We want a six-axis robot arm for milling foam, on its own stand. The buyers are machine builders who put it into cells that cut moulds and patterns, surfboards among them. They add their own cabinet and guarding, so it must arrive as something they can bolt down and plug in, and any motor must be changeable with the arm standing. Plan on 300 a year. It's a mid-priced product: cost matters, but not at the expense of down time.

It has to reach 1.4 m from its vertical axis to the wrist centre and carry 6 kg, with the load's centre up to 80 mm ahead of the tool flange and 60 mm off its axis. The three big axes should do at least 140°/s, the wrist axes 375°/s, and the whole arm should swing through 300°. Repeat to 0.2 mm at the wrist. Work lies on beds 0.8 to 1 m high. The foot must stay within 550 x 800 mm, the total under 300 kg, and the last 300 mm of forearm under 180 mm wide. The spindle should give 0.25 kW at 22,000 rpm on 6 mm cutters. Buyers swap spindles, so take the common 43 mm collar, and make the flange ISO 9409-1-40-4-M6.

The cell supplies three-phase 200 V through its servo amplifiers, and air at 7 bar in 8 mm tube. Foam dust gets everywhere and must stay out of the drives. The arm must still know its position after a week unplugged, and if a big axis overruns at full speed, no main structural part may break. We're an ordinary machine works with machining, sheet metal, welding, painting and assembly, and we have regular suppliers for castings, forgings, mouldings, gears and electrical parts.

The designer's answer:

**What sizes the arm**

Three cases matter: the arm stretched level with 6 kg, an emergency stop at 3 g (6 x 9.81 x 3 = 177 N, taken as 180 N), and the cutter at full power. At 22,000 rpm, 0.25 kW is 0.11 N m, or 36 N on a 3 mm radius. I take 40 N.

**1. Link lengths and stand**

The shoulder stands 150 out from the vertical axis, the lower arm is 560, and the forearm is 680 long with its roll axis 130 above the elbow. Reach is 150 + 560 + √(680² + 130²) = 1,402 mm. A 510 mm stand puts the shoulder at 510 + 480 = 990 mm, level with the highest bed.

**2. The elbow motor rides on the elbow**

A parallel link would keep the J3 drive at the shoulder. Carrying it costs J2 (3.2 + 4.7 kg) x 9.81 x 0.56 = 43 N m. I accept that, because a link beside the arm would restrict folding and add two pivots to keep free of play and dust.

The lower arm stands on one side of the shoulder and cranks inward by 66 mm. This leaves the other end of the shoulder drum open for the J2 motor.

**3. Torque, axis by axis**

Estimated masses with drives are 15 kg for the lower arm, 20 elbow, 14 forearm and 3 wrist. Stretched level, J2 holds 9.81 x (15 x 0.28 + 20 x 0.62 + 14 x 0.96 + 3 x 1.25 + 6 x 1.44) = 416 N m.

| Axis | Needs, N m | Rated / peak, N m | Motor, total ratio |
|---|---|---|---|
| J1 | 40 N x 1.70 m = 68 for cutting, the rest for acceleration | 300 / 900 | 1 kW, 121 |
| J2 | 416 | 460 / 1,300 | 1.5 kW, 121 |
| J3 | about 139 | 225 / 600 | 750 W, 121 |
| J4 | about 16 | 27 / 65 | 200 W, 63.75 |
| J5 | about 16 | 16 / 40 | 100 W, 81 |
| J6 | 6 x 9.81 x 0.06 = 3.5 | 10 / 25 | 100 W, 50 |

Cutting sets J5: 40 N x 0.302 m = 12.1 N m, plus about 4 for the weight of spindle and wrist. The 6 kg load needs about 13.

**4. Reducers that leave little play**

One arcminute at J1 moves the wrist by 0.41 mm, so ordinary planetary gearheads lose. J1 to J3 get cycloidal units, whose own main bearings carry the links. J4 to J6 get strain wave gears as their last stage, so play in belts and mitre gears is divided by at least 50.

**5. A hollow J1, and leads that can twist**

A motor on the J1 axis would block the leads, so it stands on the turret and drives a hollow reducer through 24 and 88 teeth. Six cables and the air tube pass the middle.

At 180° per metre, ±170° needs 0.94 m of free lead. A direct run to the sockets is only about 0.4 m. The leads therefore hang in a loop of about 1.4 m inside the stand: 170 / 1.4 = 121° per metre. The stand's top plate has a 240 mm hole for them, with chamfered edges.

**6. A slim forearm**

A 100 W motor is 123 mm long with its shaft and can't lie across a 91 mm fork. Both wrist motors lie lengthwise in the forearm and face each other across a small gearbox. Mitre gears turn the drives outward, and a belt under each side cover takes them to the wrist. Width over the covers is 2 x (54 + 0.8 + 25) = 160 mm.

The J4 motor lies beside the roll axis, which leaves that axis hollow for the four wrist leads. They take up the roll in a loose two-turn coil.

**7. Stops that fold before castings break**

J1 to J3 end on soft steel pins in urethane sleeves. Each pin stands free in a well, which gives it a long lever, so it bends and is renewed. The stretched, loaded arm, with the turret and the geared-up inertia of the motor, has about 60 kg m² about J1: ½ x 60 x 2.44² = 179 J. The 18 mm J1 pin takes an estimated 195 J.

**8. An air spindle**

Air is already in the cell. An electric spindle would need another power lead through the moving joints. The 8 mm line should leave about 6 of the 7 bar. The hose runs outside from the elbow, so it needn't pass through the roll and bend joints.

**9. Dust, grease and memory**

Lip seals close the roll joint and the tool flange, sealed bearings the bend axis, and gaskets the belt covers. Small seals in the wrist keep grease off the belts. The elbow castings meet on milled faces without gaskets.

All motors have absolute encoders, kept counting by a lithium cell behind the connector plate.

**How the pieces are made at 300 a year**

- **Links and covers:** sand-cast aluminium A356, heat treated, then milled. Dies would be hard to repay at this volume, and welded boxes would need many pieces around the drives. Patterns need 1.3° of draft, and machined faces mostly 3 mm of stock. The plain lower-arm beam, 78 x 122 with 9 mm walls, sees about 13 MPa at J2's peak. Its foot sees more, an estimated 60 MPa at most. That is near A356's fatigue strength, so the foot must be calculated for fatigue before release.
- **Base:** sand-cast iron. It doesn't swing, so its weight costs no torque.
- **Stand:** laser-cut S235, 12 mm sides and 6 mm webs, welded from outside.
- **Shafts, hubs and spacers:** turned 42CrMo4, with bearing and seal tracks ground.
- **J1 gears:** hobbed and case-hardened 16MnCr5.
- **Wrist housings and tool holder:** turned or milled 6061.
- **Brackets and small plates:** laser-cut sheet, bent where needed.
- **Bought:** six motors, six reducers, six mitre gears, three belts, bearings, seals, sockets and spindle.

**Assembly and service**

1. Weld and paint the stand. Press in two dowels and lay a shim at each foot.
2. Hang the J1 reducer and base under the turret. With J1 at zero, pass the leads through untwisted and press in their bush; they must never be tied together below it. Add the J1 motor, lower the unit onto the stand with the leads hanging inside, and bolt it down.
3. Fit the J2 reducer and motor, then the lower arm.
4. Build the elbow aside and bolt it on.
5. Build the forearm and wrist aside. The gearbox enters through the hatch with both motors on it.
6. Grease the drives, set the encoders with a 5 mm gauge pin, and fit the spindle.

The J1, J2 and J3 motors draw out alone. J4's leaves from behind, once the hood is off; a new J4 belt also needs the leads' guard tube out. The wrist motors leave through the hatch after their belts and shaft cartridges.

**Check against the brief**

- Reach: met, 1,402 mm of the 1,400 asked.
- 6 kg at the stated offsets: not shown. J2 needs 416 of its 460 N m on estimated masses; the links must be weighed, and J2's motor enlarged if they come out heavier.
- Speed: 140, 160 and 170°/s, then 450, 375 and 550°/s; J1 to J3 meet 140°/s at 140 x 121 / 6 = 2,820 rpm, under their motors' rated 2,980. J5's motor turns at 375 x 81 / 6 = 5,060 rpm, within its reducer's 6,500, but the top speeds of the J4 to J6 motors must be confirmed.
- Swing: met, 340° against 300°.
- Repeatability: to be tested. Play in the J1 gears alone allows 0.16 / 66 / 33 x 1,402 = 0.10 mm at the wrist.
- Bed height: met. With the cutter down on a 1 m bed, the wrist is 315 mm above the shoulder and reaches 150 + √(1,252² - 315²) = 1,362 mm.
- Foot: met, 460 x 690 mm within 550 x 800. It bolts down by four 22 mm holes and plugs in by two sockets and an air inlet.
- Mass: about 256 kg by estimate; to be weighed.
- Forearm width: met, 160 mm, under 180. The spindle hose loops about 0.7 m to one side; buyers must be asked whether they have room, or it must be led closer.
- Spindle power: 0.25 kW at 22,000 rpm by rating; pressure at the spindle to be tested. Full cutting force against gravity uses all of J5's rated torque; this stays open until J5 has a stronger motor or the load proves lower.
- Collar and flange: met, with a 43 mm bore, four M6 on a 40 mm circle and a 6 mm collet.
- 200 V and 7 bar supply: met by 200 V motors and 8 mm fittings for 10 bar.
- Motor changes with the arm standing: met, with more stripping at the wrist. The arm must be propped first, because each brake leaves with its motor. For J2 and J3 it may instead be slung from a hoist by the lifting thread in the forearm's neck; for J4 to J6 the wrist and tool themselves must be propped, as that sling leaves them free to drop.
- Dust: to be tested, above all at the ungasketed elbow joints and forearm hatch, and at J1 to J3, where the reducers themselves must keep it out. Sealant for the elbow and hatch isn't in the model yet, and the reducers' makers must vouch for their seals.
- Position after a week unplugged: to be tested. The 2.4 Ah cell gives 14 mA for 168 hours; the six encoders' draw must be checked against that.
- Overrun: not met while the motor still drives; otherwise to be tested. The sums assume that the motor stops driving. At its 900 N m peak, J1 would use up the 195 - 179 = 16 J in hand within 16 / 900 rad, or 1°, long before the pin has folded. Before release, the pins and wells of J1 to J3 in the model that follows must be worked out again with the motor's work and the falling arm's added, and the castings checked for the harder blow. J4 to J6 have no hard stops and rely on the controller.
- Twist life of the J1 leads: to be tested.
- Cost: not costed.

design.py (build123d, millimetres) builds the pieces and their assembly, and ends with product, the parts list, where each made piece names the folder of its shop programs. Its other words: bodies: what moves as one, the first standing still; joins: how the copies of a body hold; joints: a tree, each at 0 in the pose drawn; couples: gears, screws, belts and cables; cables: drawn only; order: each copy with the way it comes from, and how far; show: about six seconds of the product at work; stands: false if it is held, hung or bolted down; mounted: what a wall, door or bench holds; yearly: how many are made in a year; spec: the ratings, loads, sizes and flows of such a product; drives: what moves each axis; tools: tool points with their payload. Part 1 of 5:

FILE: design.py
"""Six-axis arm of the 6 kg, 1.4 m class on its pedestal, with an air spindle for milling foam."""

import functools
import math
from typing import NamedTuple

from build123d import *


class Bolts(NamedTuple):
    """A ring of like screws."""
    m: int
    length: int
    pcd: float
    count: int
    start: float = 0

    def on(self, plane):
        return [plane.location * Rot(0, 0, self.start + 360 * k / self.count) * Pos(self.pcd / 2, 0) for k in range(self.count)]


class Servo(NamedTuple):
    """An AC servo with brake and absolute encoder; its flange is z = 0 and its shaft points up."""
    name: str
    frame: int
    flange: float
    pilot: tuple  # diameter, height
    bolts: Bolts
    land: tuple  # diameter and height of the seal land
    shaft: tuple  # diameter, height
    key: tuple  # width, length
    lengths: tuple  # stator, brake, encoder
    grams: int


class Cycloid(NamedTuple):
    """A cycloidal reducer with its own main bearings; its flange seats on z = 0 and its output looks up."""
    name: str
    flange: tuple  # diameter, thickness
    body: tuple  # diameter, depth
    output: tuple  # diameter, height
    case_bolts: Bolts
    output_bolts: Bolts
    ratio: int
    grams: int


class Stop(NamedTuple):
    """A hard stop: a soft steel pin that stands free in a well, and carries a urethane sleeve above it."""
    d: float
    grip: float  # pressed in so far under the well's floor
    well: tuple  # width along the blow, depth
    sleeve: tuple  # diameter, height


# ---------------------------------------------------------------- axes and pose
# Each link has its own frame: -y is forward, z is up, and the shoulder, elbow and bend axes lie along x.
PEDESTAL_H = 510
SHOULDER_OUT, SHOULDER_UP = 150, 480
ARM_L = 560
ROLL_UP, FOREARM_L = 130, 680
FLANGE_OUT = 112
POSE = {"J1": 55, "J2": 20, "J3": 20, "J4": -15, "J5": 26, "J6": 0}
# The flange itself turns without end; the spindle's hose holds it to one turn each way.
TRAVEL = {"J1": (-170, 170), "J2": (-85, 155), "J3": (-95, 75), "J4": (-210, 210), "J5": (-130, 130), "J6": (-360, 360)}
DRAFT = math.tan(math.radians(1.3))
STOCK = 3  # left on cast faces that are machined
PLAY, EASY_PLAY, WIDE_PLAY = 0.03, 0.07, 0.14  # comes off a pilot or spigot; off a large one; off one whose seat is circled with an end mill
TIGHT, SMALL_TIGHT = 0.02, 0.012  # a bearing's seat is so much smaller than its outer ring; that of one under 30
PUSH = 0.01  # comes off a journal that is pushed into a bearing by hand (g6)
RING_CLAMP, SHIM_T = 0.15, 0.5  # a clamped bearing ring stands so far proud of its seat; a shim, picked from 0.3 to 0.7, takes out end play
LEAD = 0.5  # chamfer at the mouth of a seat
BLEND = 4  # radius of cast corners
ZERO_PIN, ZERO_DEPTH = 5, 8  # with an axis at 0, a gauge pin passes two reamed holes across its joint, and the encoder is set
DOWEL = (8, 16)  # clocks a link on its reducer
SLOT_RUN = 1  # a dowel that only clocks a piece enters a slot, which is so much longer than wide and points at the first dowel or the pilot
EDGE_BREAK = 0.2  # comes off the cut edges of plates and castings that a hand meets

# ---------------------------------------------------------------- bought drives
# The motors have standard flanges and shaft ends made to order; a seal land is wider than the key, so that the motor draws out through its seal.
J1_MOTOR = Servo("AC servo motor 200 V 1 kW, 3.2 N m, with shaft seal, 24 V brake and 17-bit absolute encoder", 100, 10, (95, 3), Bolts(8, 20, 115, 4, 45), (20, 16), (16, 34), (5, 12), (110, 38, 37), 5200)
J2_MOTOR = Servo("AC servo motor 200 V 1.5 kW, 4.8 N m, with 24 V brake and 17-bit absolute encoder", 100, 10, (95, 3), Bolts(8, 22, 115, 4, 45), (25, 22), (19, 55), (6, 25), (130, 38, 37), 6500)
J3_MOTOR = Servo("AC servo motor 200 V 750 W, 2.4 N m, with 24 V brake and 17-bit absolute encoder", 80, 8, (70, 3), Bolts(6, 18, 90, 4, 45), (20, 18), (14, 44), (5, 20), (88, 34, 26), 3200)
J4_MOTOR = Servo("AC servo motor 200 V 200 W, 0.64 N m, with 24 V brake and 17-bit absolute encoder", 60, 7, (50, 3), Bolts(5, 12, 70, 4, 45), (15, 14), (11, 32.5), (4, 14), (54, 30, 20), 1300)
WRIST_MOTOR = Servo("AC servo motor 200 V 100 W, 0.32 N m, with shaft seal, 24 V brake and 17-bit absolute encoder", 40, 5, (30, 2.5), Bolts(4, 12, 46, 4, 45), (10, 13.5), (8, 24), (2, 8), (56, 25, 18), 650)
CAP_FLUTES = (12, 8, 4)  # between the ribs of the large motors' caps: places round the cap, width, depth
J1_REDUCER = Cycloid("cycloidal reducer, hollow, 33 to 1, 490 N m, with main bearings", (222, 20), (182, 20), (150, 42), Bolts(8, 35, 204, 8, 22.5), Bolts(10, 30, 116, 8, 22.5), 33, 12500)
J2_REDUCER = Cycloid("cycloidal reducer, 121 to 1, 600 N m, with main bearings and input gear", (190, 18), (160, 48), (130, 31), Bolts(8, 35, 175, 12, 15), Bolts(12, 35, 90, 6), 121, 9500)
J3_REDUCER = Cycloid("cycloidal reducer, 121 to 1, 245 N m, with main bearings and input gear", (148, 14), (124, 40), (104, 25), Bolts(6, 25, 137, 12, 15), Bolts(10, 35, 72, 6), 121, 4700)
J1_SLEEVE = (88, 50, 234)  # the hollow input: diameter, bore, height of its face
ROLL_CASE, ROLL_OUTPUT, ROLL_INPUT = (110, 26), (85, 19.5), (46, 34)  # hollow strain wave unit, size 25: diameter of each part, and its reach from the seat
ROLL_BORE, ROLL_RECESS = 29, (64, 3)
ROLL_CASE_BOLTS, ROLL_OUTPUT_BOLTS, ROLL_INPUT_BOLTS = Bolts(4, 35, 102, 12, 15), Bolts(4, 40, 77, 16), Bolts(3, 20, 37, 6)
FLAT_D, FLAT_W, FLAT_L, FLAT_SPIGOT, FLAT_BOLTS = 70, 8, 18, (53, 1.5), Bolts(3, 10, 62, 6, 30)  # short cup strain wave set, size 20: its ring, and its length
CUP_BOSS, CUP_BORE, J5_CUP_BOLTS, J6_CUP_BOLTS = (40, 3), 20, Bolts(4, 12, 30, 8, 22.5), Bolts(4, 16, 30, 8, 22.5)
SPLINE_BORE, GENERATOR_D = 50.9, 48.3
J4_RATIO, J5_RATIO, J6_RATIO = 50, 80, 50  # with the cup held and the ring turning, as at J4 and J5, a set gives one more
BELT_PITCH, BELT_W, BELT_LAND, BELT_BACK = 3, 9, 0.38, 0.8  # HTD 3M
PULLEY_TEETH, PULLEY_FACE, PULLEY_RIM = 30, 10.3, (1.8, 1.2)  # the rim: its height over the pitch line, and its thickness
J4_TEETH, J4_BELT_TEETH = (40, 50), 106
SHAFT_BEARING, INPUT_BEARING, HUB_BEARING, TENSIONER_BEARING = (8, 16, 5), (8, 22, 7), (30, 42, 7), (20, 32, 10)  # bore, outside, width
BEND_BEARING, FLANGE_BEARING = (70, 86, 8), (40, 65, 10)
TUBE_SEAL, J2_SEAL, J3_SEAL, ROLL_SEAL, FLANGE_SEAL = (45, 62, 8), (25, 40, 7), (20, 35, 7), (90, 110, 12), (50, 62, 5)
CARTRIDGE_SEAL, BEND_SEAL, SEAL_SUNK = (10, 14, 3), (10, 17, 3), 0.3  # they keep the wrist's grease from the belts; each lies so far behind its shaft's outer bearing
NOSE_O_RING, WRIST_O_RING, GROOVE_W = (24, 1.5), (34, 1.5), 2  # round a cartridge's nose, and under a wrist motor's flange
MOTOR_SEAL = {J1_MOTOR: (20, 35, 7), WRIST_MOTOR: (10, 19, 7)}  # these motors carry their seal in their own flange
O_RING = (2.5, 2, 3.4, 6)  # cord, groove depth, groove width, distance from the flange
PILOT_O_RING, TUBE_O_RING, DRAIN_O_RING, SQUEEZE = (90, 2.5), (45, 1.5), (8, 2), 0.2  # bore and cord; what O-rings and gaskets give
SLEEVE_O_RING, SNOUT_O_RING, FLANGE_O_RING = (58, 1.5), (FLAT_D, 1), (FLANGE_BEARING[1], 1.5)  # under the J1 centre gear, and at the two ends of the J6 housing
GREASE_GAP, DRAIN_D, J1_DRAIN_R = 5, 6, 66  # new grease enters the gap behind a reducer, and drives the old out through a way in its output
END_WASHER = {3: (13, 3), 4: (20, 4), 6: (28, 4)}  # by its screw: diameter and thickness of the plate that clamps a hub on a shaft's end
AIR_THREAD = 9.73  # G1/8

# ---------------------------------------------------------------- pedestal
FLOOR_PLATE = (460, 690, 15)
TOP_PLATE = (420, 420, 20)
FOOT_SHIM = (17, 32, SHIM_T)  # one under each foot, picked to take out what the welds have drawn
BASE_DOWEL, BASE_DOWELS, BASE_SLOT_DEPTH = (12, 30), [(146, 102), (-146, -102)], 15.5  # the base has a reamed hole for the first and a slot for the second
SIDE_T, SIDE_W, SIDE_X = 12, 400, 174
WEB_T, WEB_Y = 6, 140
POST_H = PEDESTAL_H - FLOOR_PLATE[2] - TOP_PLATE[2] - SHIM_T
ANCHOR_D, ANCHOR_PITCH = 22, (260, 570)
LOOP_HOLE_D, LOOP_HOLE_CHAMFER = 240, 1.5  # the J1 leads hang through the top plate into the pedestal
CLAMP_HOLE_D, CLAMP_HOLES = 20, [(-150, 0), (150, 0)]  # they hold that plate down while its edges are chamfered, and lie under the base

# ---------------------------------------------------------------- base
BASE_D, BASE_H, BASE_WALL, BASE_DECK = 352, 158, 12, 16
FOOT_PITCH, FOOT_W, FOOT_H = (330, 230), 48, 24
PORCH_W, PORCH_Y, PORCH_H = 160, 240, 136  # connector box
PORCH_FLOOR = (198, 10)  # closes the box where it overhangs the pedestal: its front edge and its height
BASE_BOSS_D, BASE_BOSS_Z, BASE_UNDER, BASE_HOLE, BASE_SPOT_D = 180, 164, 144, 60, 20
WINDOW, WINDOW_Z = (124, 88), 68
PANEL, PANEL_SCREWS = (152, 116, 3), (138, 102)
SOCKET_SIZES = [(44.5, 51, 39.7), (28, 38, 29)]  # power (MIL-C-5015, size 28) and signal: shell, flange, screw pitch
SOCKET_AT, INLET_AT, EARTH_AT = [(-36, 20), (14, 20)], (50, 12), (52, 37)
BOARD, BOARD_HOLES, BOARD_PLUGS, BOARD_AT, STANDOFF_H = (56, 36, 1.6), (48, 28), 21, (-30, -22), 10
CELL, CELL_HOLDER, BATTERY_AT, BATTERY_EARS = (14.5, 50.5), (56, 17.5, 11.5), (31, -20), 26
# The well gives each stop pin a long lever, so that in a crash it folds before a casting yields, and is renewed.
J1_STOP_R, J1_BUFFER = 191, Stop(18, 35, (60, 30), (34, 20))  # the lug meets it 1.3 degrees past the range
J1_WELL_W, J1_STOP_BOSS, KNOCK_OUT_D = 24, (80, 21, 70), 9  # the well is a slot; the boss: width, reach behind the pin, depth
J1_ZERO = (50, 180)
DRAIN_AT, DRAIN_RIB = (-171, 143), (20, 133)  # x and z of the J1 drain; width and underside of the rib that it runs in

# ---------------------------------------------------------------- turret
SKIRT_D, SKIRT_Z, SKIRT_TOP = 396, 164, 186
DECK_D, DECK_Z, TURRET_WALL = 304, 265, 11
DRUM_D, DRUM_X = 228, (-128, 58)
COLUMN_SIDE = [(-192, 171, 4), (-45, 171, 0), (-45, 450, 0), (-196, 450, 0), (-196, 358, 20), (-186, 254, 1.5), (-192, 250, 1.5)]
COLUMN_FRONT = [(-127, 160, 0), (82, 160, 0), (82, 282, 20), (57, 345, 20), (57, 460, 0), (-127, 460, 0)]
COLUMN_WEB_X, COLUMN_WEB = (-7, 7), [(-190, 290), (-112, 204), (-100, 204), (-100, 260), (-45, 260), (-45, 450), (-190, 450)]  # stands on the J1 ring, and ties it to the column's walls and the drum
CROWN_PAD = (-80, -20, 28, 598)  # from and to along x, half width, height
DRUM_BAND = (-26, 52, 4, 541)  # raised over the front of the motor: from and to along x, height, upper edge
J1_LUG = (24, 178, 198, 142)  # width, inner and outer radius, lower end
SKIRT_NOTCH = (36, 42)  # with J1 at 0 the stop pin draws out through it: diameter and height
J2_STOP_R, J2_STOP_ANGLES, J2_STOP_BOSS = 138, (123, 167), (48, -152, 86)  # from upright; diameter, face, length. The arm meets each sleeve 3 degrees past its range
J2_BUFFER = Stop(20, 64, (36, 16), (40, 30))  # folds at 24 to 37 kN and takes 195 J
J2_STOP_LOBE = [(-70, 330, 0), (-10, 385, 24), (-10, 424, 24), (-50, 500, 0), (-70, 500, 0)]  # ties the rear boss to the drum and the column
J2_ZERO = (34, 97)  # from the shoulder axis
EYE_M, CROWN_EYE, DECK_EYE = 12, (-40, 597), (75, 72)  # three threads for lifting eyes: x and z on the crown, x and y on either side of the deck
BRACE_M, BRACE_AT = 8, (-61, 195)  # thread for the shipping brace
J1_SEAT_Z, J1_RING_D, J1_ROOF = 202, 230, 253
J2_MOTOR_X = -54
MODULE, J1_TEETH = 1.5, (24, 88)
J1_OFFSET = MODULE * sum(J1_TEETH) / 2
CENTRE_GEAR_Z, CENTRE_GEAR_BOLTS = (232, 248), Bolts(5, 16, 75, 6)
TUBE_BORE, TUBE_FLANGE, TUBE_END, TUBE_BOLTS = 38, (65, 4), 150, Bolts(4, 10, 57, 3, 90)
TUBE_LANES = [(11, 6, 8), (12, -4, 6), (5, -12, 8), (-5, -12, 6), (0, 0, 11), (0, 12, 9), (-12, 4, 8)]  # leads of J1 and J2, both trunks and the air tube
BRACKET, BRACKET_AT, BRACKET_SCREWS = (66, 59, 78, 5), (-143, 26), [(45, -22), (45, 22)]  # width, foot, height, thickness
HARNESS_D, HARNESS_UP, HARNESS_PLUG, HARNESS_BOLTS = 32, 42, (36, 62, 4), Bolts(4, 10, 52, 4, 45)  # plug: shell, flange, its thickness
CONDUIT_LANES = [(-7, 4, 11), (7, 4, 9), (1, -8, 8)]  # power trunk, signal trunk and air tube
GUARD, GUARD_AT, GUARD_SCREWS = (44, 80, 86, 5), (112, -112), [(62, -9), (62, 9)]

# ---------------------------------------------------------------- lower arm
ARM_FOOT_X, ARM_HEAD_X = -156, -90
ARM_FOOT_D, ARM_HEAD_D = 180, 168
ARM_DEPTH, ARM_WALL = (122, 108), 9
ARM_STOCK = STOCK + 1
ARM_FRONT = [(ARM_FOOT_X + ARM_STOCK, -96, 0), (ARM_FOOT_X + ARM_STOCK, 96, 10), (-158, 116, 20), (-158, 200, 150), (-92, 462, 20), (ARM_HEAD_X + ARM_STOCK, 474, 10),
             (ARM_HEAD_X + ARM_STOCK, 655, 0), (-114, 655, 0), (-164, 470, 100), (-190, 402, 12), (-236, 376, 12), (-236, 30, 20), (-184, -42, 20), (-180, -96, 0)]
ARM_POCKET_D, ARM_FLANGE = 124, 20
ARM_HOLLOW_Z, ARM_HOLLOW_BLEND = (30, ARM_L - 40), 15  # the ends of the beam's hollow; the lower one runs into the foot's flange with a radius
ARM_EXIT, EXIT_SLEEVE_Z = (-206, 38), (368, 408)  # where the conduit leaves the step, and the hole; the ends of its sleeve
J3_STOP_R, J3_BUFFER = 98, Stop(14, 46, (22, 12), (30, 22))  # folds at 10 to 15 kN and takes 48 J. The elbow's lugs meet the sleeve 4 degrees past the range
J3_STOP_BOSS = (40, 500)  # width and upper end; it joins both walls and the ring of the head
ARM_PAD, ARM_BRACE_Z, ARM_CLIP_AT = (-185, 426, 474, 48), 442, (-236, 360)  # pad on the crank: face, from and to, width; its thread for the shipping brace; x and z of a thread for a hose clip

# ---------------------------------------------------------------- elbow
BOX_FRONT, BOX_SEAM, BOX_REAR, HOOD_REAR, BOX_WALL = -158, -70, 0, 62, 7
BOX_SECTION = (-100, 162, 60, 62, 216, 8)  # left, right, bottom, bottom at the left, top, radius of the upper right corner
REAR_SECTION = (-103, 150, 84, 107, 205, 40)
HOOD_SECTION = (-96, 144, 88, 112, 172, 14)
CASE_SCREWS, CASE_NOTCH = [(-86, 202), (30, 203), (147, 201), (-86, 74), (58, 74), (147, 75)], (17, 18)
CASE_DOWEL, CASE_DOWELS, CASE_DOWEL_DEPTH = (6, 16), [(-88, 168), (151, 172)], 9  # the gear case has a reamed hole for the first and a slot for the second
HOOD_SCREWS, HOOD_FLANGE = [(-90, 191), (108, 192), (-90, 118), (45, 96)], 12
ELBOW_DRUM_D, ELBOW_DRUM_X, J3_MOTOR_X = 160, (-68, 12), -6
J3_LUGS, J3_LUG_X = [[(-112, -5, 4), (-70, -5, 0), (-70, 21, 0), (-112, 21, 4)], [(64, 29, 0), (112, 29, 4), (112, 55, 4), (50, 55, 0)]], (-85, 8)
ELBOW_FLUTES_Y, ELBOW_FLUTE = (-60, -24), (14, 172, -98)  # two flutes at the upper left edge: width, lower end, floor
ELBOW_PLATE, PLATE_SEAT_Y = -56, -58  # the back of the plate as cast and as milled
GUSSET_X, GUSSET = (-47, -39), [(ELBOW_PLATE - 1, 60), (34, 60), (ELBOW_PLATE - 1, 164)]  # ties the plate to the neck of the drum, between the trunks and the roll tube
BELT_WINDOW, J4_BELT_Y = (118, 53), -78.5  # right end and width of the window that the J4 pulley and belt pass
MOTOR_PLATE = [(-31, -32, 3), (-13, -32, 3), (-3, -45, 3), (16, -45, 3), (47, -30, 3), (47, 32, 3), (-31, 32, 3)]
MOTOR_PLATE_T, MOTOR_PLATE_SCREWS, MOTOR_PLATE_SLIDE = 6, [(37, -20), (37, 20), (5, -38)], (1, 4)  # it slides so far out and in to set the belt
J4_MOTOR_Y = PLATE_SEAT_Y + MOTOR_PLATE_T
ELBOW_PLUG_AT = (-120, 110)
ELBOW_WAY, WAY_LANES = (-64, 112, 30), [(5, -3, 11), (-6, 3, 9)]  # cable hole in the plate, and the two trunks in it
AIR_PORTS, AIR_PORT_Y, AIR_PAD = (-15, 28), -26, (-38, 51, 30, 215)  # their pad: from and to along x, width, top
AIR_OUTLET = (160, -100, 98)
PLUG_BLOCK, PLUG_BLOCK_AT = (152, 26, 26), (-1, 179)
TRUNK_PLUG, LEAD_PLUG = (52, 60, 2), (14, 18, 8)  # length, pitch and count in the upper and the lower row
HOOD_GROMMET, GROMMET_LANES = (18, 30, 22), [(4, 7), (-4, 5)]  # x, y, hole; place and size of each lead
ROLL_FLANGE_Y, ROLL_PILOT, ROLL_ROOM = (-174, -160), (92, 4), (60, -153)  # the room for the leads: diameter and floor
ROLL_SEAT_Y, ROLL_BOSS_D, ROLL_BOSS_UP = -122, 128, 3
ROLL_TUBE_D, ROLL_TUBE_BORE, ROLL_TUBE_FLANGE, ROLL_TUBE_SCREWS = 27, 22, (70, 4), [(0, -31), (-31, 0), (0, 31)]
LEAD_D, ROLL_LANES, NECK_LANES, NECK_BUSH_Y = 5, (5.5, 13), (25, 45), (430, 442)  # the four wrist leads: radius and first angle in the tube and in the neck
CLIP_POSTS, CLIP_POST_D, CLIP_Y = [(82, 138), (80, 15)], 15, -112  # radius and angle about the roll axis of the posts that hold the air tube
J4_ZERO, NECK_DOWEL_X = (40, -50), 60

# ---------------------------------------------------------------- forearm
FORE_HALF, FORE_R, FORE_END, FORE_WALL = 54, 52, 352, 7
FORK_HALF, FORK_Y = 45.5, 124
FORE_SIDE = [(-FORE_R, -FORE_R, FORE_R), (FORE_END, -FORE_R, 15), (FORE_END, FORE_R, 15), (-FORE_R, FORE_R, FORE_R)]
NECK_D, NECK_RING, NECK_SMALL, NECK_BORE = 142, 468, 104, 76
NECK_END = FOREARM_L + ROLL_FLANGE_Y[0]
NECK_BOLTS, SCALLOP = (54, 112), (16, 46, 10)  # bolt pitch; scallop's wall, floor and radius
NECK_SPOT_Y, NECK_SPOT = NECK_RING + 2, (14, 12, 5)  # the milled, bare seat of a bolt's washer; its pocket: inner wall, width and corner radius
COVER_H, COVER_LEAN, COVER_WALL, COVER_FLANGE, GASKET_T = 25, 8, 3.5, 6, 1
COVER_SCREWS = [(28 + 76 * k, z) for k in range(5) for z in (-46, 46)]
HATCH, HATCH_Y, HATCH_PLATE = (60, 192), 233, (88, 206, 2)  # both wrist motors come out through it on their gearbox
HATCH_SCREWS = [(x, y) for x in (-37, 37) for y in (-90, 0, 90)]
NECK_FLARE = (88, 48)  # the mouth of the neck's bore
J5_CROSS_Y, J6_CROSS_Y = 285, 270
GEARBOX, GEARBOX_REACH = (55, -23, 32), 33  # width, underside and top; from a cone apex to the motor's flange
GEARBOX_SCREWS, GEARBOX_RIB = [(-22, 255), (-22, 306), (22, 249), (22, 300)], 12
GEARBOX_DOWEL, GEARBOX_DOWELS, DOWEL_PROUD = (5, 12), [(-22, 294), (22, 261)], 4  # pressed into its top, they enter reamed holes in the ribs
DIAMOND_LAND, DIAMOND_PLAY = 1.2, 0.02  # the second is a diamond pin, which takes up 0.04 either way in their distance
GEARBOX_PORTS_Y = (297, 258)  # grease inlet and outlet
TWIN_SOCKET, TWIN_EARS, TWIN_PLUG, TWIN_WAY = (34, 20, 13), (44, 3), (9, 8, 14), (11.5, 8)  # the J5 leads part here, at the hatch: body; screw pitch and thickness; plug; its x and height

# ---------------------------------------------------------------- wrist drive, measured from the cone apex or the wrist centre
BEVEL_MODULE, BEVEL_TEETH, BEVEL_FACE, BEVEL_HUB = 1.5, 16, 5, (19, 19)
BEVEL_TIP, BEVEL_ROOT, BEVEL_BACKLASH = BEVEL_MODULE, 1.25 * BEVEL_MODULE, 0.08
BEVEL_SHIM = (8.1, 14, SHIM_T)  # behind each gear; it sets the mesh
CARTRIDGE_STEPS, CARTRIDGE_FLANGE, CARTRIDGE_BOLTS = [(27, 20), (30, 28), (34, 44 + SHIM_T)], (52, 4), Bolts(4, 12, 43, 4, 45)
INNER_BEARING_AT, OUTER_BEARING_AT, SHAFT_END, SHAFT_KEY, SHOULDER_D = 21, 52, 69.5, (2, 8), 10.4
PULLEY_HUB, CLAMP_GAP, SET_SCREW_AT, NOSE_RING_AT = 4, 0.3, 16.7, 23
TENSIONER_BACK, TENSIONER_UP, ECCENTRIC = 60, 15, 4.5  # its screw, from the cross shaft and from the belt's middle; the throw of its hub
J5_STEP_D, J5_FLANGE, J5_BOLTS = 74, (90, 4), Bolts(4, 12, 82, 6, 0)
J5_CUP_RECESS, J5_BEARING_AT, J5_WAY, J5_NIPPLE_R = 1.5, 38, 15, 28
J5_ZERO_R, J6_ZERO_R = 30, 37

# ---------------------------------------------------------------- wrist and tool
WRIST_D, WRIST_HALF, WRIST_STEP, WRIST_HUB_D = 96, 44, 4, 74
SNOUT_D, SNOUT_Y = 86, (46, 62.5)
WRIST_PLUG_AT, J6_PLUG_Y = (-10, -39, 40), 79  # the two grease plugs on top of the wrist
J6_BEARING_Y, SEAL_RING_Y, J6_BOLTS = 87, (97, 105), Bolts(3, 45, 78, 6, 0)
FLANGE_D, FLANGE_BORE, TOOL_BOLTS, TOOL_DOWEL = 50, (25, 6.5), Bolts(6, 12, 40, 4, 45), 6  # ISO 9409-1-40-4-M6
ADAPTER_D, ADAPTER_T, HOLDER_BOLTS, HUB_PILOT = 60, 13, Bolts(5, 16, 26, 4), (16, 2)
HOLDER_D, HOLDER_END, HOLDER_FLOOR, COLLAR_D = 55, 176, 8, 43
HOLDER_SET_Y, SPINDLE_INLET_Y, NOZZLE_X = (146, 166), 192, -20
EXHAUST_SLOT = (145, 4, 180, 183)  # of the spindle's silencer: its angle about the axis, depth, from and to
SPINDLE_BODY, SPINDLE_NOSE, COLLET_END, CUTTER = (52, 212), (20, 266), 286, (6, 305)


# ================================================================ modelling helpers
X, Y, Z = Vector(1, 0, 0), Vector(0, 1, 0), Vector(0, 0, 1)
CUT, FLIP = Mode.SUBTRACT, Rot(180, 0, 0)
PITCH = {3: 0.5, 4: 0.7, 5: 0.8, 6: 1, 8: 1.25, AIR_THREAD: 0.907, 10: 1.5, 12: 1.75, 16: 2}
TAP_DRILL = {3: 2.5, 4: 3.3, 5: 4.2, 6: 5, 8: 6.8, AIR_THREAD: 8.8, 10: 8.5, 12: 10.2, 16: 14}
CLEARANCE = {3: 3.4, 4: 4.5, 5: 5.5, 6: 6.6, 8: 9, 10: 11, 12: 13.5, 16: 18}
COUNTERBORE = {3: 6.2, 4: 8.2, 5: 9.8, 6: 11, 8: 15, 10: 18, 12: 20}
CAP_HEAD = {3: (5.5, 2.5), 4: (7, 3), 5: (8.5, 4), 6: (10, 5), 8: (13, 6), 10: (16, 8), 12: (18, 10)}
POINT = math.tan(math.radians(31))  # a 118 degree drill's point, per mm of radius


def seat(x, y, z, normal=Z):
    """A face at a point; its z is the normal, its x lies along the link's x (or y, if the normal does)."""
    return Plane((x, y, z), x_dir=Y if abs(normal.X) > 0.9 else X, z_dir=normal)


def level(z, normal=Z):
    return seat(0, 0, z, normal)


def corner_points(corners, inset=0):
    """A closed, anticlockwise outline of (u, v, radius) corners, moved in by inset: (start, middle, end) of each corner."""
    points, out = [Vector(*c[:2]) for c in corners], []
    for k, here in enumerate(points):
        come, go = (here - points[k - 1]).normalized(), (points[(k + 1) % len(points)] - here).normalized()
        bend = math.atan2(come.cross(go).Z, come.dot(go))
        inward = (Z.cross(come) + Z.cross(go)).normalized()
        tip = here + inward * (inset / math.cos(bend / 2))
        radius = corners[k][2] if len(corners[k]) > 2 else 0
        radius = radius and max(radius - math.copysign(1, bend) * inset, 1)
        leg = radius * math.tan(abs(bend) / 2)
        out.append((tip - come * leg, tip + inward * math.copysign(radius / math.cos(bend / 2) - radius, bend), tip + go * leg))
    return out


def outline(corners, inset=0):
    turns, edges = corner_points(corners, inset), []
    for k, (start, middle, end) in enumerate(turns):
        if (start - turns[k - 1][2]).length > 1e-5:
            edges.append(Edge.make_line(turns[k - 1][2], start))
        if (end - start).length > 1e-5:
            edges.append(Edge.make_three_point_arc(start, middle, end))
    return Wire(edges)


def oblong(u0, u1, v0, v1, radius=0):
    return [(u0, v0, radius), (u1, v0, radius), (u1, v1, radius), (u0, v1, radius)]


def centred(width, height, radius=0):
    return oblong(-width / 2, width / 2, -height / 2, height / 2, radius)


def slab(plane, corners, w0, w1, inset=0):
    """An outline extruded square from w0 to w1 along the plane's normal."""
    return Solid.extrude(plane.offset(w0) * Face(outline(corners, inset)), plane.z_dir * (w1 - w0))


def lofted(plane, corners, levels, edge=(0, 0)):
    """An outline lofted through (height, inset) levels, its two end faces rounded by edge."""
    solid = Solid.make_loft([plane.offset(w) * outline(corners, inset) for w, inset in levels], ruled=True)
    for radius, (w, _) in zip(edge, (levels[0], levels[-1])):
        if radius:
            solid = solid.fillet(radius, [e for e in solid.edges() if all(abs(plane.to_local_coords(e @ t).Z - w) < 1e-4 for t in (0, 0.5, 1))])
    return solid


def drafted(plane, corners, w0, w1, edge=(0, 0), inset=0, parting=0):
    """An outline from w0 to w1 that narrows by the foundry's draft away from the parting."""
    heights = [w0, parting, w1] if w0 < parting < w1 else [w0, w1]
    return lofted(plane, corners, [(w, inset + abs(w - parting) * DRAFT) for w in heights], edge)


def broken(profile):
    """A turned profile of (diameter, z, chamfer) as (radius, z) points, with its chamfers cut."""
    points, out = [Vector(p[0] / 2, p[1]) for p in profile], []
    for k, (here, row) in enumerate(zip(points, profile)):
        size = row[2] if len(row) > 2 else 0
        out += [here + (other - here).normalized() * size for other in (points[k - 1], points[(k + 1) % len(points)])] if size else [here]
    return [(p.X, p.Y) for p in out]


def turned(profile, plane=Plane.XY):
    """A profile of (diameter, z, chamfer) revolved about the plane's normal."""
    section = Face(Wire.make_polygon([(r, 0, z) for r, z in broken(profile)]))
    return plane * Solid.revolve(section, 360, Axis.Z)


def swelled(profile, plane=Plane.XY):
    """A cast profile of (diameter, z, fillet) revolved about the plane's normal."""
    return plane * Solid.revolve(Plane.XZ * Face(outline([(p[0] / 2, *p[1:]) for p in profile])), 360, Axis.Z)


def rod(plane, d, w0, w1):
    return Solid.make_cylinder(d / 2, abs(w1 - w0), plane.offset(min(w0, w1)))


def barrel(plane, d, w0, w1, edge=(0, 0), parting=0):
    """A cast cylinder along the pull, with draft and rounded ends."""
    size = lambda w: d - 2 * DRAFT * abs(w - parting)
    middle = [(d, parting)] if w0 < parting < w1 else []
    return swelled([(0, w0), (size(w0), w0, edge[0]), *middle, (size(w1), w1, edge[1]), (0, w1)], plane)


def creases(shape):
    """The edges where two faces meet at an angle."""
    normals = {}
    for face in shape.faces():
        for edge in face.edges():
            normals.setdefault(edge, []).append(face.normal_at(edge @ 0.5))
    return [edge for edge, pair in normals.items() if pair[0].get_angle(pair[-1]) > 20]


def rib_edges(shape, flanks):
    """The creases round the flanks of a rib, which lie at these two values of x."""
    return [edge for edge in creases(shape) if any(all(abs((edge @ t).X - x) < 0.01 for t in (0, 0.5, 1)) for x in flanks)]


def spots(plane, points):
    return [plane.location * Pos(*p) for p in points]


def grid(du, dv):
    return [(i * du / 2, j * dv / 2) for j in (-1, 1) for i in (-1, 1)]


def cut_at(places, tool):
    add([place * tool for place in places], mode=CUT)


def tapped(places, m, depth, through=False):
    """Threads at their major diameter; a blind one ends in its tap drill."""
    core, floor = TAP_DRILL[m], -depth - 2 * PITCH[m]
    end = [(0, -depth)] if through else [(core, -depth), (core, floor), (0, floor - POINT * core / 2)]
    cut_at(places, turned([(0, 0), (m, 0), (m, -depth), *end]))


def drilled(places, d, depth, blind=False):
    cut_at(places, turned([(0, 0), (d, 0), (d, -depth), (0, -depth - blind * POINT * d / 2)]))


def passed(places, m, depth, sunk=0):
    """Clearance holes for screws, counterbored by sunk."""
    head = [(COUNTERBORE[m], 0), (COUNTERBORE[m], -sunk), (CLEARANCE[m], -sunk)] if sunk else [(CLEARANCE[m], 0)]
    cut_at(places, turned([(0, 0), *head, (CLEARANCE[m], -depth), (0, -depth)]))


class Bore(NamedTuple):
    """A machined round recess: its floor lies depth under the plane; the cut begins above it."""
    plane: Plane
    d: float
    depth: float
    above: float = 0
    lead: float = 0
    fit: bool = False


def bored(bores):
    for b in bores:
        mouth = [(b.d + 2 * b.lead, 0), (b.d, -b.lead)] if b.lead else [(b.d, b.above)]
        add(turned([(0, mouth[0][1]), *mouth, (b.d, -b.depth), (0, -b.depth)], b.plane), mode=CUT)


def housing_d(bearing):
    return bearing[1] - (TIGHT if bearing[1] > 30 else SMALL_TIGHT)


def journal_d(bearing):
    return bearing[0] + TIGHT / 2


def trunnion_d(bearing):
    """The wrist's two trunnions enter bearings that already sit in its body, and the load stands still on their inner rings: they slide in."""
    return bearing[0] - PUSH


def stop_bore(plane, stop):
    return Bore(plane.offset(-stop.well[1]), stop.d, stop.grip, lead=LEAD, fit=True)


def grease_way(reach, m=6, thread=8.5):
    """A port, drilled on into the grease chamber."""
    return turned([(0, 0), (m, 0), (m, -thread), (TAP_DRILL[m], -thread), (TAP_DRILL[m], -reach), (0, -reach - POINT * TAP_DRILL[m] / 2)])


def dowel_holes(places, dowel=DOWEL):
    drilled(places, dowel[0], dowel[1] / 2 + 0.5, blind=True)


def output_dowel(unit, plane):
    """Its place on the circle of a reducer's output screws, half way between the first two."""
    bolts = unit.output_bolts
    return bolts._replace(start=bolts.start + 180 / bolts.count).on(plane)[0]


def polar(radius, angle):
    return Vector(radius, 0).rotate(Axis.Z, angle)


def pitch_r(teeth):
    return BELT_PITCH * teeth / math.tau


def belt_centres(pulleys, teeth):
    small, large = map(pitch_r, pulleys)
    quarter = (BELT_PITCH * teeth - math.pi * (small + large)) / 4
    return quarter + math.sqrt(quarter ** 2 - (large - small) ** 2 / 2)


def hexagon(plane, flats, w0, w1):
    return slab(plane, [(flats / math.sqrt(3) * math.cos(k * math.pi / 3), flats / math.sqrt(3) * math.sin(k * math.pi / 3)) for k in range(6)], w0, w1)


def key_shape(width, length, w0, w1, plane=Plane.XY):
    return slab(plane, oblong(-length / 2, length / 2, -width / 2, width / 2, width / 2), w0, w1)


def dowel_slot(d):
    """Width and length of the slot for a dowel."""
    return d + PLAY, d + SLOT_RUN


KEY_DEPTH = {2: 1.2, 4: 2.5, 5: 3, 6: 3.5}  # DIN 6885, in the shaft


def key_seat(d, width, z):
    """The floor of a keyway on the +x side of a shaft along z."""
    return Plane((d / 2 - KEY_DEPTH[width], 0, z), x_dir=Z, z_dir=X)


def hub_keyway_depth(d, width):
    return d / 2 - KEY_DEPTH[width] + width + 0.2


def hub_keyway(d, width, z0, z1):
    add(slab(Plane.XY, oblong(0, hub_keyway_depth(d, width), -width / 2, width / 2), z0, z1), mode=CUT)


BACKLASH = 0.08


def spur_outline(teeth):
    """Involute teeth of 20 degrees, the first of them on +x."""
    pitch, angle = MODULE * teeth / 2, math.radians(20)
    base, root, tip = pitch * math.cos(angle), pitch - 1.25 * MODULE, pitch + MODULE
    involute = lambda a: math.tan(a) - a
    half = lambda r: (math.pi * MODULE / 2 - BACKLASH) / (2 * pitch) + involute(angle) - involute(math.acos(min(base / r, 1)))
    radii = [root, pitch - 0.7 * MODULE, pitch - 0.15 * MODULE, pitch + 0.45 * MODULE, tip]
    tooth = [(r, -half(r)) for r in radii] + [(r, half(r)) for r in radii[::-1]]
    return [(r * math.cos(a + math.tau * k / teeth), r * math.sin(a + math.tau * k / teeth)) for k in range(teeth) for r, a in tooth]


def spur_teeth(teeth, z0, z1):
    gaps = Face(Wire.make_circle(MODULE * (teeth + 4) / 2), [outline(spur_outline(teeth))])
    add(Solid.extrude(Pos(0, 0, z0) * gaps, Z * (z1 - z0)), mode=CUT, clean=False)


# ================================================================ castings: outer form, cored room, machined seats
SIDEWAYS, ENDWAYS = Plane.YZ, Plane.XZ  # outlines in (y, z) along +x, and in (x, z) along -y


# ---------------------------------------------------------------- base
J1_OUTPUT_Z = J1_SEAT_Z - J1_REDUCER.output[1]
PANEL_SEAT = seat(0, PORCH_Y, WINDOW_Z, Y)
J1_STOP_SEAT, J1_DRAIN = seat(0, J1_STOP_R, PORCH_H), seat(DRAIN_AT[0], 0, DRAIN_AT[1], -X)
J1_DOWEL = output_dowel(J1_REDUCER, level(J1_OUTPUT_Z, -Z))
FOOT_BORES = [Bore(seat(x, y, FOOT_H), 34, 0, STOCK) for x, y in grid(*FOOT_PITCH)]
BASE_BORES = [Bore(level(BASE_BOSS_Z), BASE_BOSS_D + 6, 0, STOCK + 1),
              Bore(level(BASE_BOSS_Z), J1_REDUCER.output[0], BASE_BOSS_Z - J1_OUTPUT_Z, lead=LEAD, fit=True),
              Bore(level(J1_OUTPUT_Z), BASE_HOLE, J1_OUTPUT_Z - BASE_UNDER + 3),
              *[Bore(seat(*place.position, -Z), BASE_SPOT_D, 0, STOCK + 1) for place in J1_REDUCER.output_bolts.on(level(BASE_UNDER))],
              Bore(J1_STOP_SEAT, J1_BUFFER.sleeve[0] + 1, 0, STOCK + BLEND), stop_bore(J1_STOP_SEAT, J1_BUFFER), Bore(J1_DRAIN, 16, 0, STOCK)]
J1_WELL = centred(J1_BUFFER.well[0], J1_WELL_W, 9)
BASE_SLOT_FLOOR = Plane((*BASE_DOWELS[1], BASE_SLOT_DEPTH), x_dir=Vector(BASE_DOWELS[0]) - Vector(BASE_DOWELS[1]), z_dir=-Z)


def porch(inset):
    return oblong(-PORCH_W / 2 + inset, PORCH_W / 2 - inset, 0, PORCH_Y + STOCK + 2 - inset * 1.2, 8)


@functools.cache
def base_form():
    reach, turn = math.hypot(*FOOT_PITCH) / 2 + FOOT_W / 2, math.degrees(math.atan2(FOOT_PITCH[1], FOOT_PITCH[0]))
    with BuildPart() as form:
        add(barrel(Plane.XY, BASE_D, -STOCK, BASE_H, (0, 10), -STOCK))
        add(drafted(Plane.XY, porch(0), -STOCK, PORCH_H + 2, (0, 4), parting=-STOCK))
        feet = drafted(Plane.XY, oblong(-reach, reach, -FOOT_W / 2, FOOT_W / 2, FOOT_W / 2 - 2), -STOCK, FOOT_H + 2, (0, 3), parting=-STOCK)
        add([Rot(0, 0, way * turn) * feet for way in (-1, 1)])
        add(barrel(Plane.XY, BASE_BOSS_D, BASE_H - 1, BASE_BOSS_Z + STOCK, (0, 2), BASE_H - 1))
        fillet([edge for edge in creases(form.part) if (edge @ 0.5).Z > 0], BLEND)
    return form.part


@functools.cache
def base_room():
    with BuildPart() as room:
        add(barrel(Plane.XY, BASE_D - 2 * BASE_WALL, -STOCK, BASE_H - BASE_DECK, (0, 8), -STOCK))
        add(drafted(Plane.XY, porch(BASE_WALL), -STOCK, PORCH_H - 16, (0, 4), parting=-STOCK) & slab(ENDWAYS, centred(BASE_D, BASE_D), -PORCH_FLOOR[0], PORCH_FLOOR[0]))
        add(drafted(Plane.XY, porch(BASE_WALL), PORCH_FLOOR[1], PORCH_H - 16, (4, 4), parting=-STOCK))
        width, reach, depth = J1_STOP_BOSS
        add(drafted(J1_STOP_SEAT, oblong(-width / 2, width / 2, BASE_D / 2 - BASE_WALL - 2 * BLEND - J1_STOP_R, reach, 12), -depth, 10, (BLEND, 0)), mode=CUT)
        add(drafted(Plane.XY, oblong(-BASE_D / 2, 12 - J1_DRAIN_R, -DRAIN_RIB[0] / 2, DRAIN_RIB[0] / 2, 6), DRAIN_RIB[1], BASE_H, (3, 0), parting=BASE_H), mode=CUT)
    return room.part


def make_base():
    with BuildPart() as base:
        add(base_form())
        add(base_room(), mode=CUT)
        split(bisect_by=Plane.XY)
        split(bisect_by=PANEL_SEAT, keep=Keep.BOTTOM)
        bored(BASE_BORES + FOOT_BORES)
        add([slab(PANEL_SEAT, centred(*WINDOW, 10), -16, 0), slab(J1_STOP_SEAT, J1_WELL, -J1_BUFFER.well[1], STOCK)], mode=CUT)
        passed(spots(level(FOOT_H), grid(*FOOT_PITCH)), 16, FOOT_H)
        passed(J1_REDUCER.output_bolts.on(level(J1_OUTPUT_Z)), J1_REDUCER.output_bolts.m, J1_OUTPUT_Z - BASE_UNDER)
        tapped(spots(PANEL_SEAT, grid(*PANEL_SCREWS)), 4, 6.5)
        dowel_holes([J1_DOWEL * FLIP])
        dowel_holes([seat(*BASE_DOWELS[0], 0, -Z).location], BASE_DOWEL)
        add(key_shape(*dowel_slot(BASE_DOWEL[0]), 0, BASE_SLOT_DEPTH, BASE_SLOT_FLOOR), mode=CUT)
        drilled([seat(*J1_ZERO, PORCH_H + STOCK).location], ZERO_PIN, ZERO_DEPTH, blind=True)
        drilled([J1_STOP_SEAT.location], KNOCK_OUT_D, J1_STOP_BOSS[2])
        drilled([seat(-J1_DRAIN_R, 0, J1_OUTPUT_Z).location], CLEARANCE[DRAIN_D], J1_OUTPUT_Z - DRAIN_AT[1])
        cut_at([J1_DRAIN.location], grease_way(4 - DRAIN_AT[0] - J1_DRAIN_R, AIR_THREAD, 10))
    return base.part


# ---------------------------------------------------------------- turret
SHOULDER = seat(0, -SHOULDER_OUT, SHOULDER_UP, X)
J1_SEAT, J1_MOTOR_SEAT = level(J1_SEAT_Z, -Z), seat(0, J1_OFFSET, DECK_Z)
J2_SEAT, J2_MOTOR_SEAT = seat(DRUM_X[0], -SHOULDER_OUT, SHOULDER_UP, -X), SHOULDER.offset(J2_MOTOR_X)
J2_STOP_SEATS = [seat(J2_STOP_BOSS[1], J2_STOP_R * math.sin(a) - SHOULDER_OUT, SHOULDER_UP + J2_STOP_R * math.cos(a), -X) for a in map(math.radians, J2_STOP_ANGLES)]
J2_STOP_BACK = J2_STOP_BOSS[1] + J2_STOP_BOSS[2]
J1_NIPPLE, J2_NIPPLE = seat(62, 12, DECK_Z), seat(DRUM_X[0] + J2_REDUCER.body[1] + 4, -SHOULDER_OUT, CROWN_PAD[3])
CROWN_EYE_SEAT, DECK_EYE_SEATS = seat(CROWN_EYE[0], -SHOULDER_OUT, CROWN_EYE[1]), [seat(way * DECK_EYE[0], DECK_EYE[1], DECK_Z) for way in (-1, 1)]
BRACE_SEAT = seat(BRACE_AT[0], COLUMN_SIDE[0][0], BRACE_AT[1], -Y)
BRACKET_SEAT, GUARD_SEAT = seat(*BRACKET_AT, DECK_Z), Plane((*GUARD_AT, DECK_Z), x_dir=Y, z_dir=Z)
DECK_EDGE, DECK_CORNER, DECK_STOCK = (COLUMN_FRONT[1][0] + 5, COLUMN_SIDE[1][0] + 12), 200, 5.5  # the machined deck ends behind and beside the column
DECK_STEP = (J2_STOP_BACK + 4, -8, 40)  # to the left it keeps clear of the rear stop: x, y, radius
DECK_FIELDS = [oblong(DECK_STEP[0], DECK_CORNER + DECK_STEP[2], DECK_EDGE[1], DECK_CORNER, DECK_STEP[2]), oblong(-DECK_CORNER, 0, DECK_STEP[1], DECK_CORNER), oblong(DECK_EDGE[0], DECK_CORNER, -DECK_CORNER, 0)]


def motor_bores(plane, motor, seal, wall):
    """The motor's pilot, the seat of the lip seal under it, and the way on for the shaft."""
    pilot = motor.pilot[1] + 1
    return [Bore(plane, motor.pilot[0], pilot, lead=LEAD, fit=True), Bore(plane.offset(-pilot), seal[1], seal[2], lead=LEAD, fit=True), Bore(plane.offset(-pilot - seal[2]), seal[1] - 4, wall - pilot - seal[2])]


PINION_WAY = 46
PILOT_GLAND, TUBE_GLAND, DRAIN_GLAND = (cord * (1 - SQUEEZE) for _, cord in (PILOT_O_RING, TUBE_O_RING, DRAIN_O_RING))

J1_MOTOR_BORES = [Bore(J1_MOTOR_SEAT, J1_MOTOR.pilot[0], J1_MOTOR.pilot[1] + PILOT_GLAND, lead=LEAD, fit=True),
                  Bore(J1_MOTOR_SEAT.offset(-J1_MOTOR.pilot[1] - PILOT_GLAND), PINION_WAY, DECK_Z - J1_SEAT_Z - J1_REDUCER.body[1] - 4)]
TURRET_BORES = [Bore(J1_SEAT, J1_RING_D + 8, 0, STOCK + 1),
                Bore(J1_SEAT, J1_REDUCER.body[0], J1_REDUCER.body[1] + 3, lead=1, fit=True),
                Bore(level(J1_ROOF, -Z), TUBE_SEAL[0], DECK_Z + DECK_STOCK + 1 - J1_ROOF, fit=True), Bore(level(DECK_Z), TUBE_O_RING[0] + 3 * TUBE_O_RING[1], TUBE_GLAND),
                Bore(J2_SEAT, DRUM_D - 4, 0, STOCK + 1),
                Bore(J2_SEAT, J2_REDUCER.body[0], J2_REDUCER.body[1] + GREASE_GAP, lead=1, fit=True),
                *[bore for plane in J2_STOP_SEATS for bore in (Bore(plane, J2_STOP_BOSS[0] + 2, 0, STOCK + 1), Bore(plane, *J2_BUFFER.well), stop_bore(plane, J2_BUFFER))],
                Bore(seat(0, J1_STOP_R, SKIRT_Z, -Z), *SKIRT_NOTCH, STOCK + 1),
                Bore(J2_MOTOR_SEAT, 150, 0, STOCK + 1), Bore(J2_NIPPLE, 14, 0, STOCK), Bore(CROWN_EYE_SEAT, 32, 0, STOCK + 1),
                *motor_bores(J2_MOTOR_SEAT, J2_MOTOR, J2_SEAL, J2_MOTOR_X - DRUM_X[0] - J2_REDUCER.body[1])]


def turret_column(inset=0):
    corners = COLUMN_SIDE if not inset else [COLUMN_SIDE[0], *COLUMN_SIDE[1:4], (COLUMN_SIDE[5][0], COLUMN_SIDE[5][1], 0)]
    column = drafted(SIDEWAYS, corners, COLUMN_FRONT[0][0] - 1, COLUMN_FRONT[1][0] + 1, inset=inset)
    return column & slab(ENDWAYS, COLUMN_FRONT, 0, 220, inset)


@functools.cache
def turret_form():
    lug_w, lug_in, lug_out, lug_z = J1_LUG
    lug_flank = [(lug_w / 2, lug_z - 1), (lug_w / 2, SKIRT_Z - 2, BLEND), (lug_w / 2 + BLEND + 1, SKIRT_Z - 2), (lug_w / 2 + BLEND + 1, SKIRT_Z + 12)]
    pad_from, pad_to, pad_half, pad_z = CROWN_PAD
    band_from, band_to, band_h, band_top = DRUM_BAND
    with BuildPart() as form:
        add(swelled([(0, SKIRT_Z - 4), (SKIRT_D, SKIRT_Z - 4), (SKIRT_D, SKIRT_TOP, 8), (DECK_D + 14, SKIRT_TOP + 28, 12), (DECK_D - 1, DECK_Z + 6), (0, DECK_Z + 6)]))
        add(drafted(SIDEWAYS, oblong(-SKIRT_D, SKIRT_D, SKIRT_Z - 3, DECK_Z + DECK_STOCK), -SKIRT_D / 2 - 1, SKIRT_D / 2 + 1), mode=Mode.INTERSECT)
        add(turret_column())
        add(barrel(SHOULDER, DRUM_D, DRUM_X[0] - STOCK, DRUM_X[1], (3, 6)))
        add(barrel(SHOULDER, DRUM_D + 2 * band_h, band_from, band_to, (3, 3)) & drafted(SHOULDER, oblong(-DRUM_D, 0, -DRUM_D, band_top - SHOULDER_UP), *DRUM_X))
        add(lofted(SIDEWAYS, oblong(-SHOULDER_OUT - pad_half, pad_half - SHOULDER_OUT, SHOULDER_UP, pad_z + 2, 6), [(pad_from - 8, 2), (0, 0), (pad_to + 24, 5)], (4, 0)))
        add([barrel(plane, J2_STOP_BOSS[0], -J2_STOP_BOSS[2], STOCK, (0, 2), -J2_STOP_BOSS[2]) for plane in J2_STOP_SEATS])
        add(drafted(SIDEWAYS, J2_STOP_LOBE, COLUMN_FRONT[0][0], J2_STOP_BACK, parting=J2_STOP_BACK))
        add(drafted(SIDEWAYS, oblong(1 - lug_out, -lug_in, lug_z, SKIRT_Z + 10, 3), -lug_w, lug_w) & slab(ENDWAYS, lug_flank + [(-x, *rest) for x, *rest in lug_flank[::-1]], 0, SKIRT_D))
    return form.part


@functools.cache
def turret_rooms():
    """The bell with the column's hollow, and the two ends of the drum."""
    inner, seat_z, spigot = SKIRT_D - 2 * TURRET_WALL - 18, J1_SEAT_Z - STOCK, J1_REDUCER.body[0] - 2 * STOCK
    roof, free_edge = DECK_Z - 15, Vector(0, *COLUMN_WEB[1]) - Vector(0, *COLUMN_WEB[0])
    with BuildPart() as bell:
        add(turret_column(TURRET_WALL))
        add([rod(Plane.XY, J1_RING_D, 0, DECK_Z), rod(SHOULDER, DRUM_D - 6, -200, 200), *[barrel(plane, J2_STOP_BOSS[0] + 16, -J2_STOP_BOSS[2], 0, (3, 0)) for plane in J2_STOP_SEATS]], mode=CUT)
        add(swelled([(0, SKIRT_Z - 8), (inner, SKIRT_Z - 8), (inner - 1, SKIRT_TOP, 8), (DECK_D - 14, SKIRT_TOP + 23, 12), (DECK_D - 22, roof, 6), (J1_RING_D - 2, roof, 6), (J1_RING_D - 4, seat_z, 2),
                     (spigot, seat_z, 2), (spigot - 2, J1_ROOF, 6), (0, J1_ROOF)]))
        add(slab(SIDEWAYS, COLUMN_WEB, *COLUMN_WEB_X), mode=CUT)
        fillet([edge for edge in rib_edges(bell.part, COLUMN_WEB_X) if (edge % 0.5).cross(free_edge).length > 1], BLEND)
    reducer = barrel(J2_SEAT, J2_REDUCER.body[0] - 2 * STOCK, -J2_REDUCER.body[1] - STOCK, STOCK + 1, (4, 0), STOCK + 1)
    motor = barrel(SHOULDER, DRUM_D - 2 * TURRET_WALL - 2, J2_MOTOR_X + STOCK, DRUM_X[1] + 1, (10, 0), DRUM_X[1] + 1)
    return bell.part, reducer, motor


def make_turret():
    with BuildPart() as turret:
        add(turret_form())
        add(turret_rooms(), mode=CUT)
        add([slab(level(DECK_Z), field, 0, 8) for field in DECK_FIELDS], mode=CUT)
        bored(TURRET_BORES + J1_MOTOR_BORES)
        tapped(J1_REDUCER.case_bolts.on(J1_SEAT), 8, 18)
        tapped(J2_REDUCER.case_bolts.on(J2_SEAT), 8, 20)
        tapped(J2_MOTOR.bolts.on(J2_MOTOR_SEAT), 8, 14)
        tapped(J1_MOTOR.bolts.on(J1_MOTOR_SEAT), 8, 16, through=True)
        tapped(TUBE_BOLTS.on(level(DECK_Z)), 4, 7.5)
        tapped(spots(BRACKET_SEAT, BRACKET_SCREWS) + spots(GUARD_SEAT, GUARD_SCREWS), 5, 9)
        tapped([plane.location for plane in DECK_EYE_SEATS], EYE_M, 23)
        tapped([CROWN_EYE_SEAT.location], EYE_M, 23, through=True)
        tapped([BRACE_SEAT.location], BRACE_M, TURRET_WALL + 6, through=True)
        drilled([seat(*J1_ZERO, SKIRT_Z - 4, -Z).location], ZERO_PIN, J1_SEAT_Z - SKIRT_Z + 8)
        drilled([seat(DRUM_X[0], J2_ZERO[0] - SHOULDER_OUT, SHOULDER_UP + J2_ZERO[1], -X).location], ZERO_PIN, ZERO_DEPTH, blind=True)
        for port, reach in ((J1_NIPPLE, 14), (J2_NIPPLE, 42)):
            cut_at([port.location], grease_way(reach))
    return turret.part


# ---------------------------------------------------------------- lower arm
ARM_FOOT, ARM_HEAD = seat(ARM_FOOT_X, 0, 0, X), seat(ARM_HEAD_X, 0, ARM_L, X)
ARM_FOOT_POCKET, ARM_HEAD_POCKET = seat(ARM_FOOT_X - ARM_FLANGE, 0, 0, -X), seat(ARM_HEAD_X - ARM_FLANGE, 0, ARM_L, -X)
ARM_PILOT = 3
ARM_DOWELS = [output_dowel(unit, pocket.offset(ARM_PILOT - ARM_FLANGE)) for unit, pocket in ((J2_REDUCER, ARM_FOOT_POCKET), (J3_REDUCER, ARM_HEAD_POCKET))]
J3_STOP_SEAT, J3_ZERO_R = seat(ARM_HEAD_X, 0, ARM_L - J3_STOP_R, X), J3_REDUCER.case_bolts.pcd / 2
J3_KNOCK_OUT, ARM_BRACE_SEAT, ARM_CLIP_SEAT = (seat(x, 0, z, -X).location for x, z in ((ARM_PAD[0], ARM_L - J3_STOP_R), (ARM_PAD[0], ARM_BRACE_Z), ARM_CLIP_AT))
J3_PIN_SEAT, J3_KNOCK_OUT_L = J3_STOP_SEAT.offset(-J3_BUFFER.well[1]).location, ARM_HEAD_X - ARM_PAD[0] - J3_BUFFER.well[1] - J3_BUFFER.grip
# Both joint faces are milled as far out as the stops sweep them.
ARM_BORES = [Bore(ARM_FOOT, 270, 0, ARM_STOCK + 1), Bore(ARM_FOOT, J2_REDUCER.output[0], ARM_PILOT, lead=LEAD, fit=True),
             Bore(ARM_HEAD, 240, 0, ARM_STOCK + 1), Bore(ARM_HEAD, J3_REDUCER.output[0], ARM_PILOT, lead=LEAD, fit=True), Bore(J3_STOP_SEAT, *J3_BUFFER.well),
             Bore(ARM_FOOT_POCKET, ARM_POCKET_D - 7, 0, STOCK), Bore(ARM_HEAD_POCKET, ARM_POCKET_D - 24, 0, STOCK)]


def arm_side(inset=0):
    """The lower arm seen along its axes: two round ends and the beam between them."""
    with BuildSketch() as side:
        Circle(ARM_FOOT_D / 2 - inset)
        with Locations((0, ARM_L)):
            Circle(ARM_HEAD_D / 2 - inset)
        low, high = (depth / 2 - inset for depth in ARM_DEPTH)
        Polygon((-low, 0), (low, 0), (high, ARM_L), (-high, ARM_L), align=None)
        fillet(side.vertices().filter_by(lambda v: 20 < v.Y < ARM_L - 20), 120 + inset)
    return SIDEWAYS * side.face()


def arm_stop_boss(depth):
    (width, top), (x, _, z) = J3_STOP_BOSS, J3_STOP_SEAT.origin
    return drafted(ENDWAYS, oblong(x - depth, x + STOCK, z - width / 2, top, 3), -width / 2, width / 2, (2, 2))


@functools.cache
def arm_form(inset=0):
    with BuildPart() as form:
        add(drafted(ENDWAYS, ARM_FRONT, -ARM_FOOT_D / 2 - 2, ARM_FOOT_D / 2 + 2, inset=inset))
        extrude(arm_side(inset), amount=300, dir=-X, mode=Mode.INTERSECT)
        if not inset:
            fillet(creases(form.part), BLEND)
            face, low, high, width = ARM_PAD
            add([arm_stop_boss(ARM_FLANGE), drafted(ENDWAYS, oblong(face, face + width, low, high, 5), -width / 2, width / 2, (3, 3))])
    return form.part


@functools.cache
def arm_room():
    (low, high), flange, blend = ARM_HOLLOW_Z, ARM_FOOT_POCKET.origin.X - 2, ARM_HOLLOW_BLEND
    with BuildPart() as room:
        add(arm_form(ARM_WALL))
        add(slab(ENDWAYS, [(-300, low), (flange, low, blend), (flange, low + blend), (0, low + blend), (0, high), (-300, high)], -150, 150), mode=Mode.INTERSECT)
        add([arm_stop_boss(ARM_HEAD_X - ARM_PAD[0]), *[rod(pocket, ARM_POCKET_D + 16, -30, 2) for pocket in (ARM_FOOT_POCKET, ARM_HEAD_POCKET)]], mode=CUT)
        add([barrel(pocket, ARM_POCKET_D + 3, 2, 64, (4, 0), 64) for pocket in (ARM_FOOT_POCKET, ARM_HEAD_POCKET)])
        add(rod(seat(ARM_EXIT[0], 0, 0), ARM_EXIT[1], 340, 415))
    return room.part


def make_lower_arm():
    with BuildPart() as arm:
        add(arm_form())
        add(arm_room(), mode=CUT)
        bored(ARM_BORES)
        for pocket, reducer in ((ARM_FOOT_POCKET, J2_REDUCER), (ARM_HEAD_POCKET, J3_REDUCER)):
            passed(reducer.output_bolts.on(pocket), reducer.output_bolts.m, ARM_FLANGE - ARM_PILOT)
            tapped([pocket.location], DRAIN_D, ARM_FLANGE - ARM_PILOT, through=True)
        dowel_holes([place * FLIP for place in ARM_DOWELS])
        drilled(spots(ARM_FOOT, [J2_ZERO]), ZERO_PIN, 2 * ARM_WALL)
        drilled(spots(ARM_FOOT.offset(-2 * ARM_WALL), [J2_ZERO]), ZERO_PIN + 1.5, ARM_FOOT_D / 2)
        drilled(spots(ARM_HEAD, [(0, J3_ZERO_R)]), ZERO_PIN, 2 * ARM_FLANGE)
        drilled([J3_PIN_SEAT], J3_BUFFER.d, J3_BUFFER.grip + 0.5, blind=True)
        drilled([J3_KNOCK_OUT], KNOCK_OUT_D, J3_KNOCK_OUT_L)
        tapped([ARM_BRACE_SEAT], BRACE_M, 1.5 * BRACE_M)
        tapped([ARM_CLIP_SEAT], 6, ARM_WALL + 1, through=True)
    return arm.part


# ---------------------------------------------------------------- elbow: housing, gear case and hood
def across(y, x=0, z=0, normal=Y):
    return seat(x, y, z, normal)


def on_face(y, points, normal):
    return [seat(x, y, z, normal).location for x, z in points]
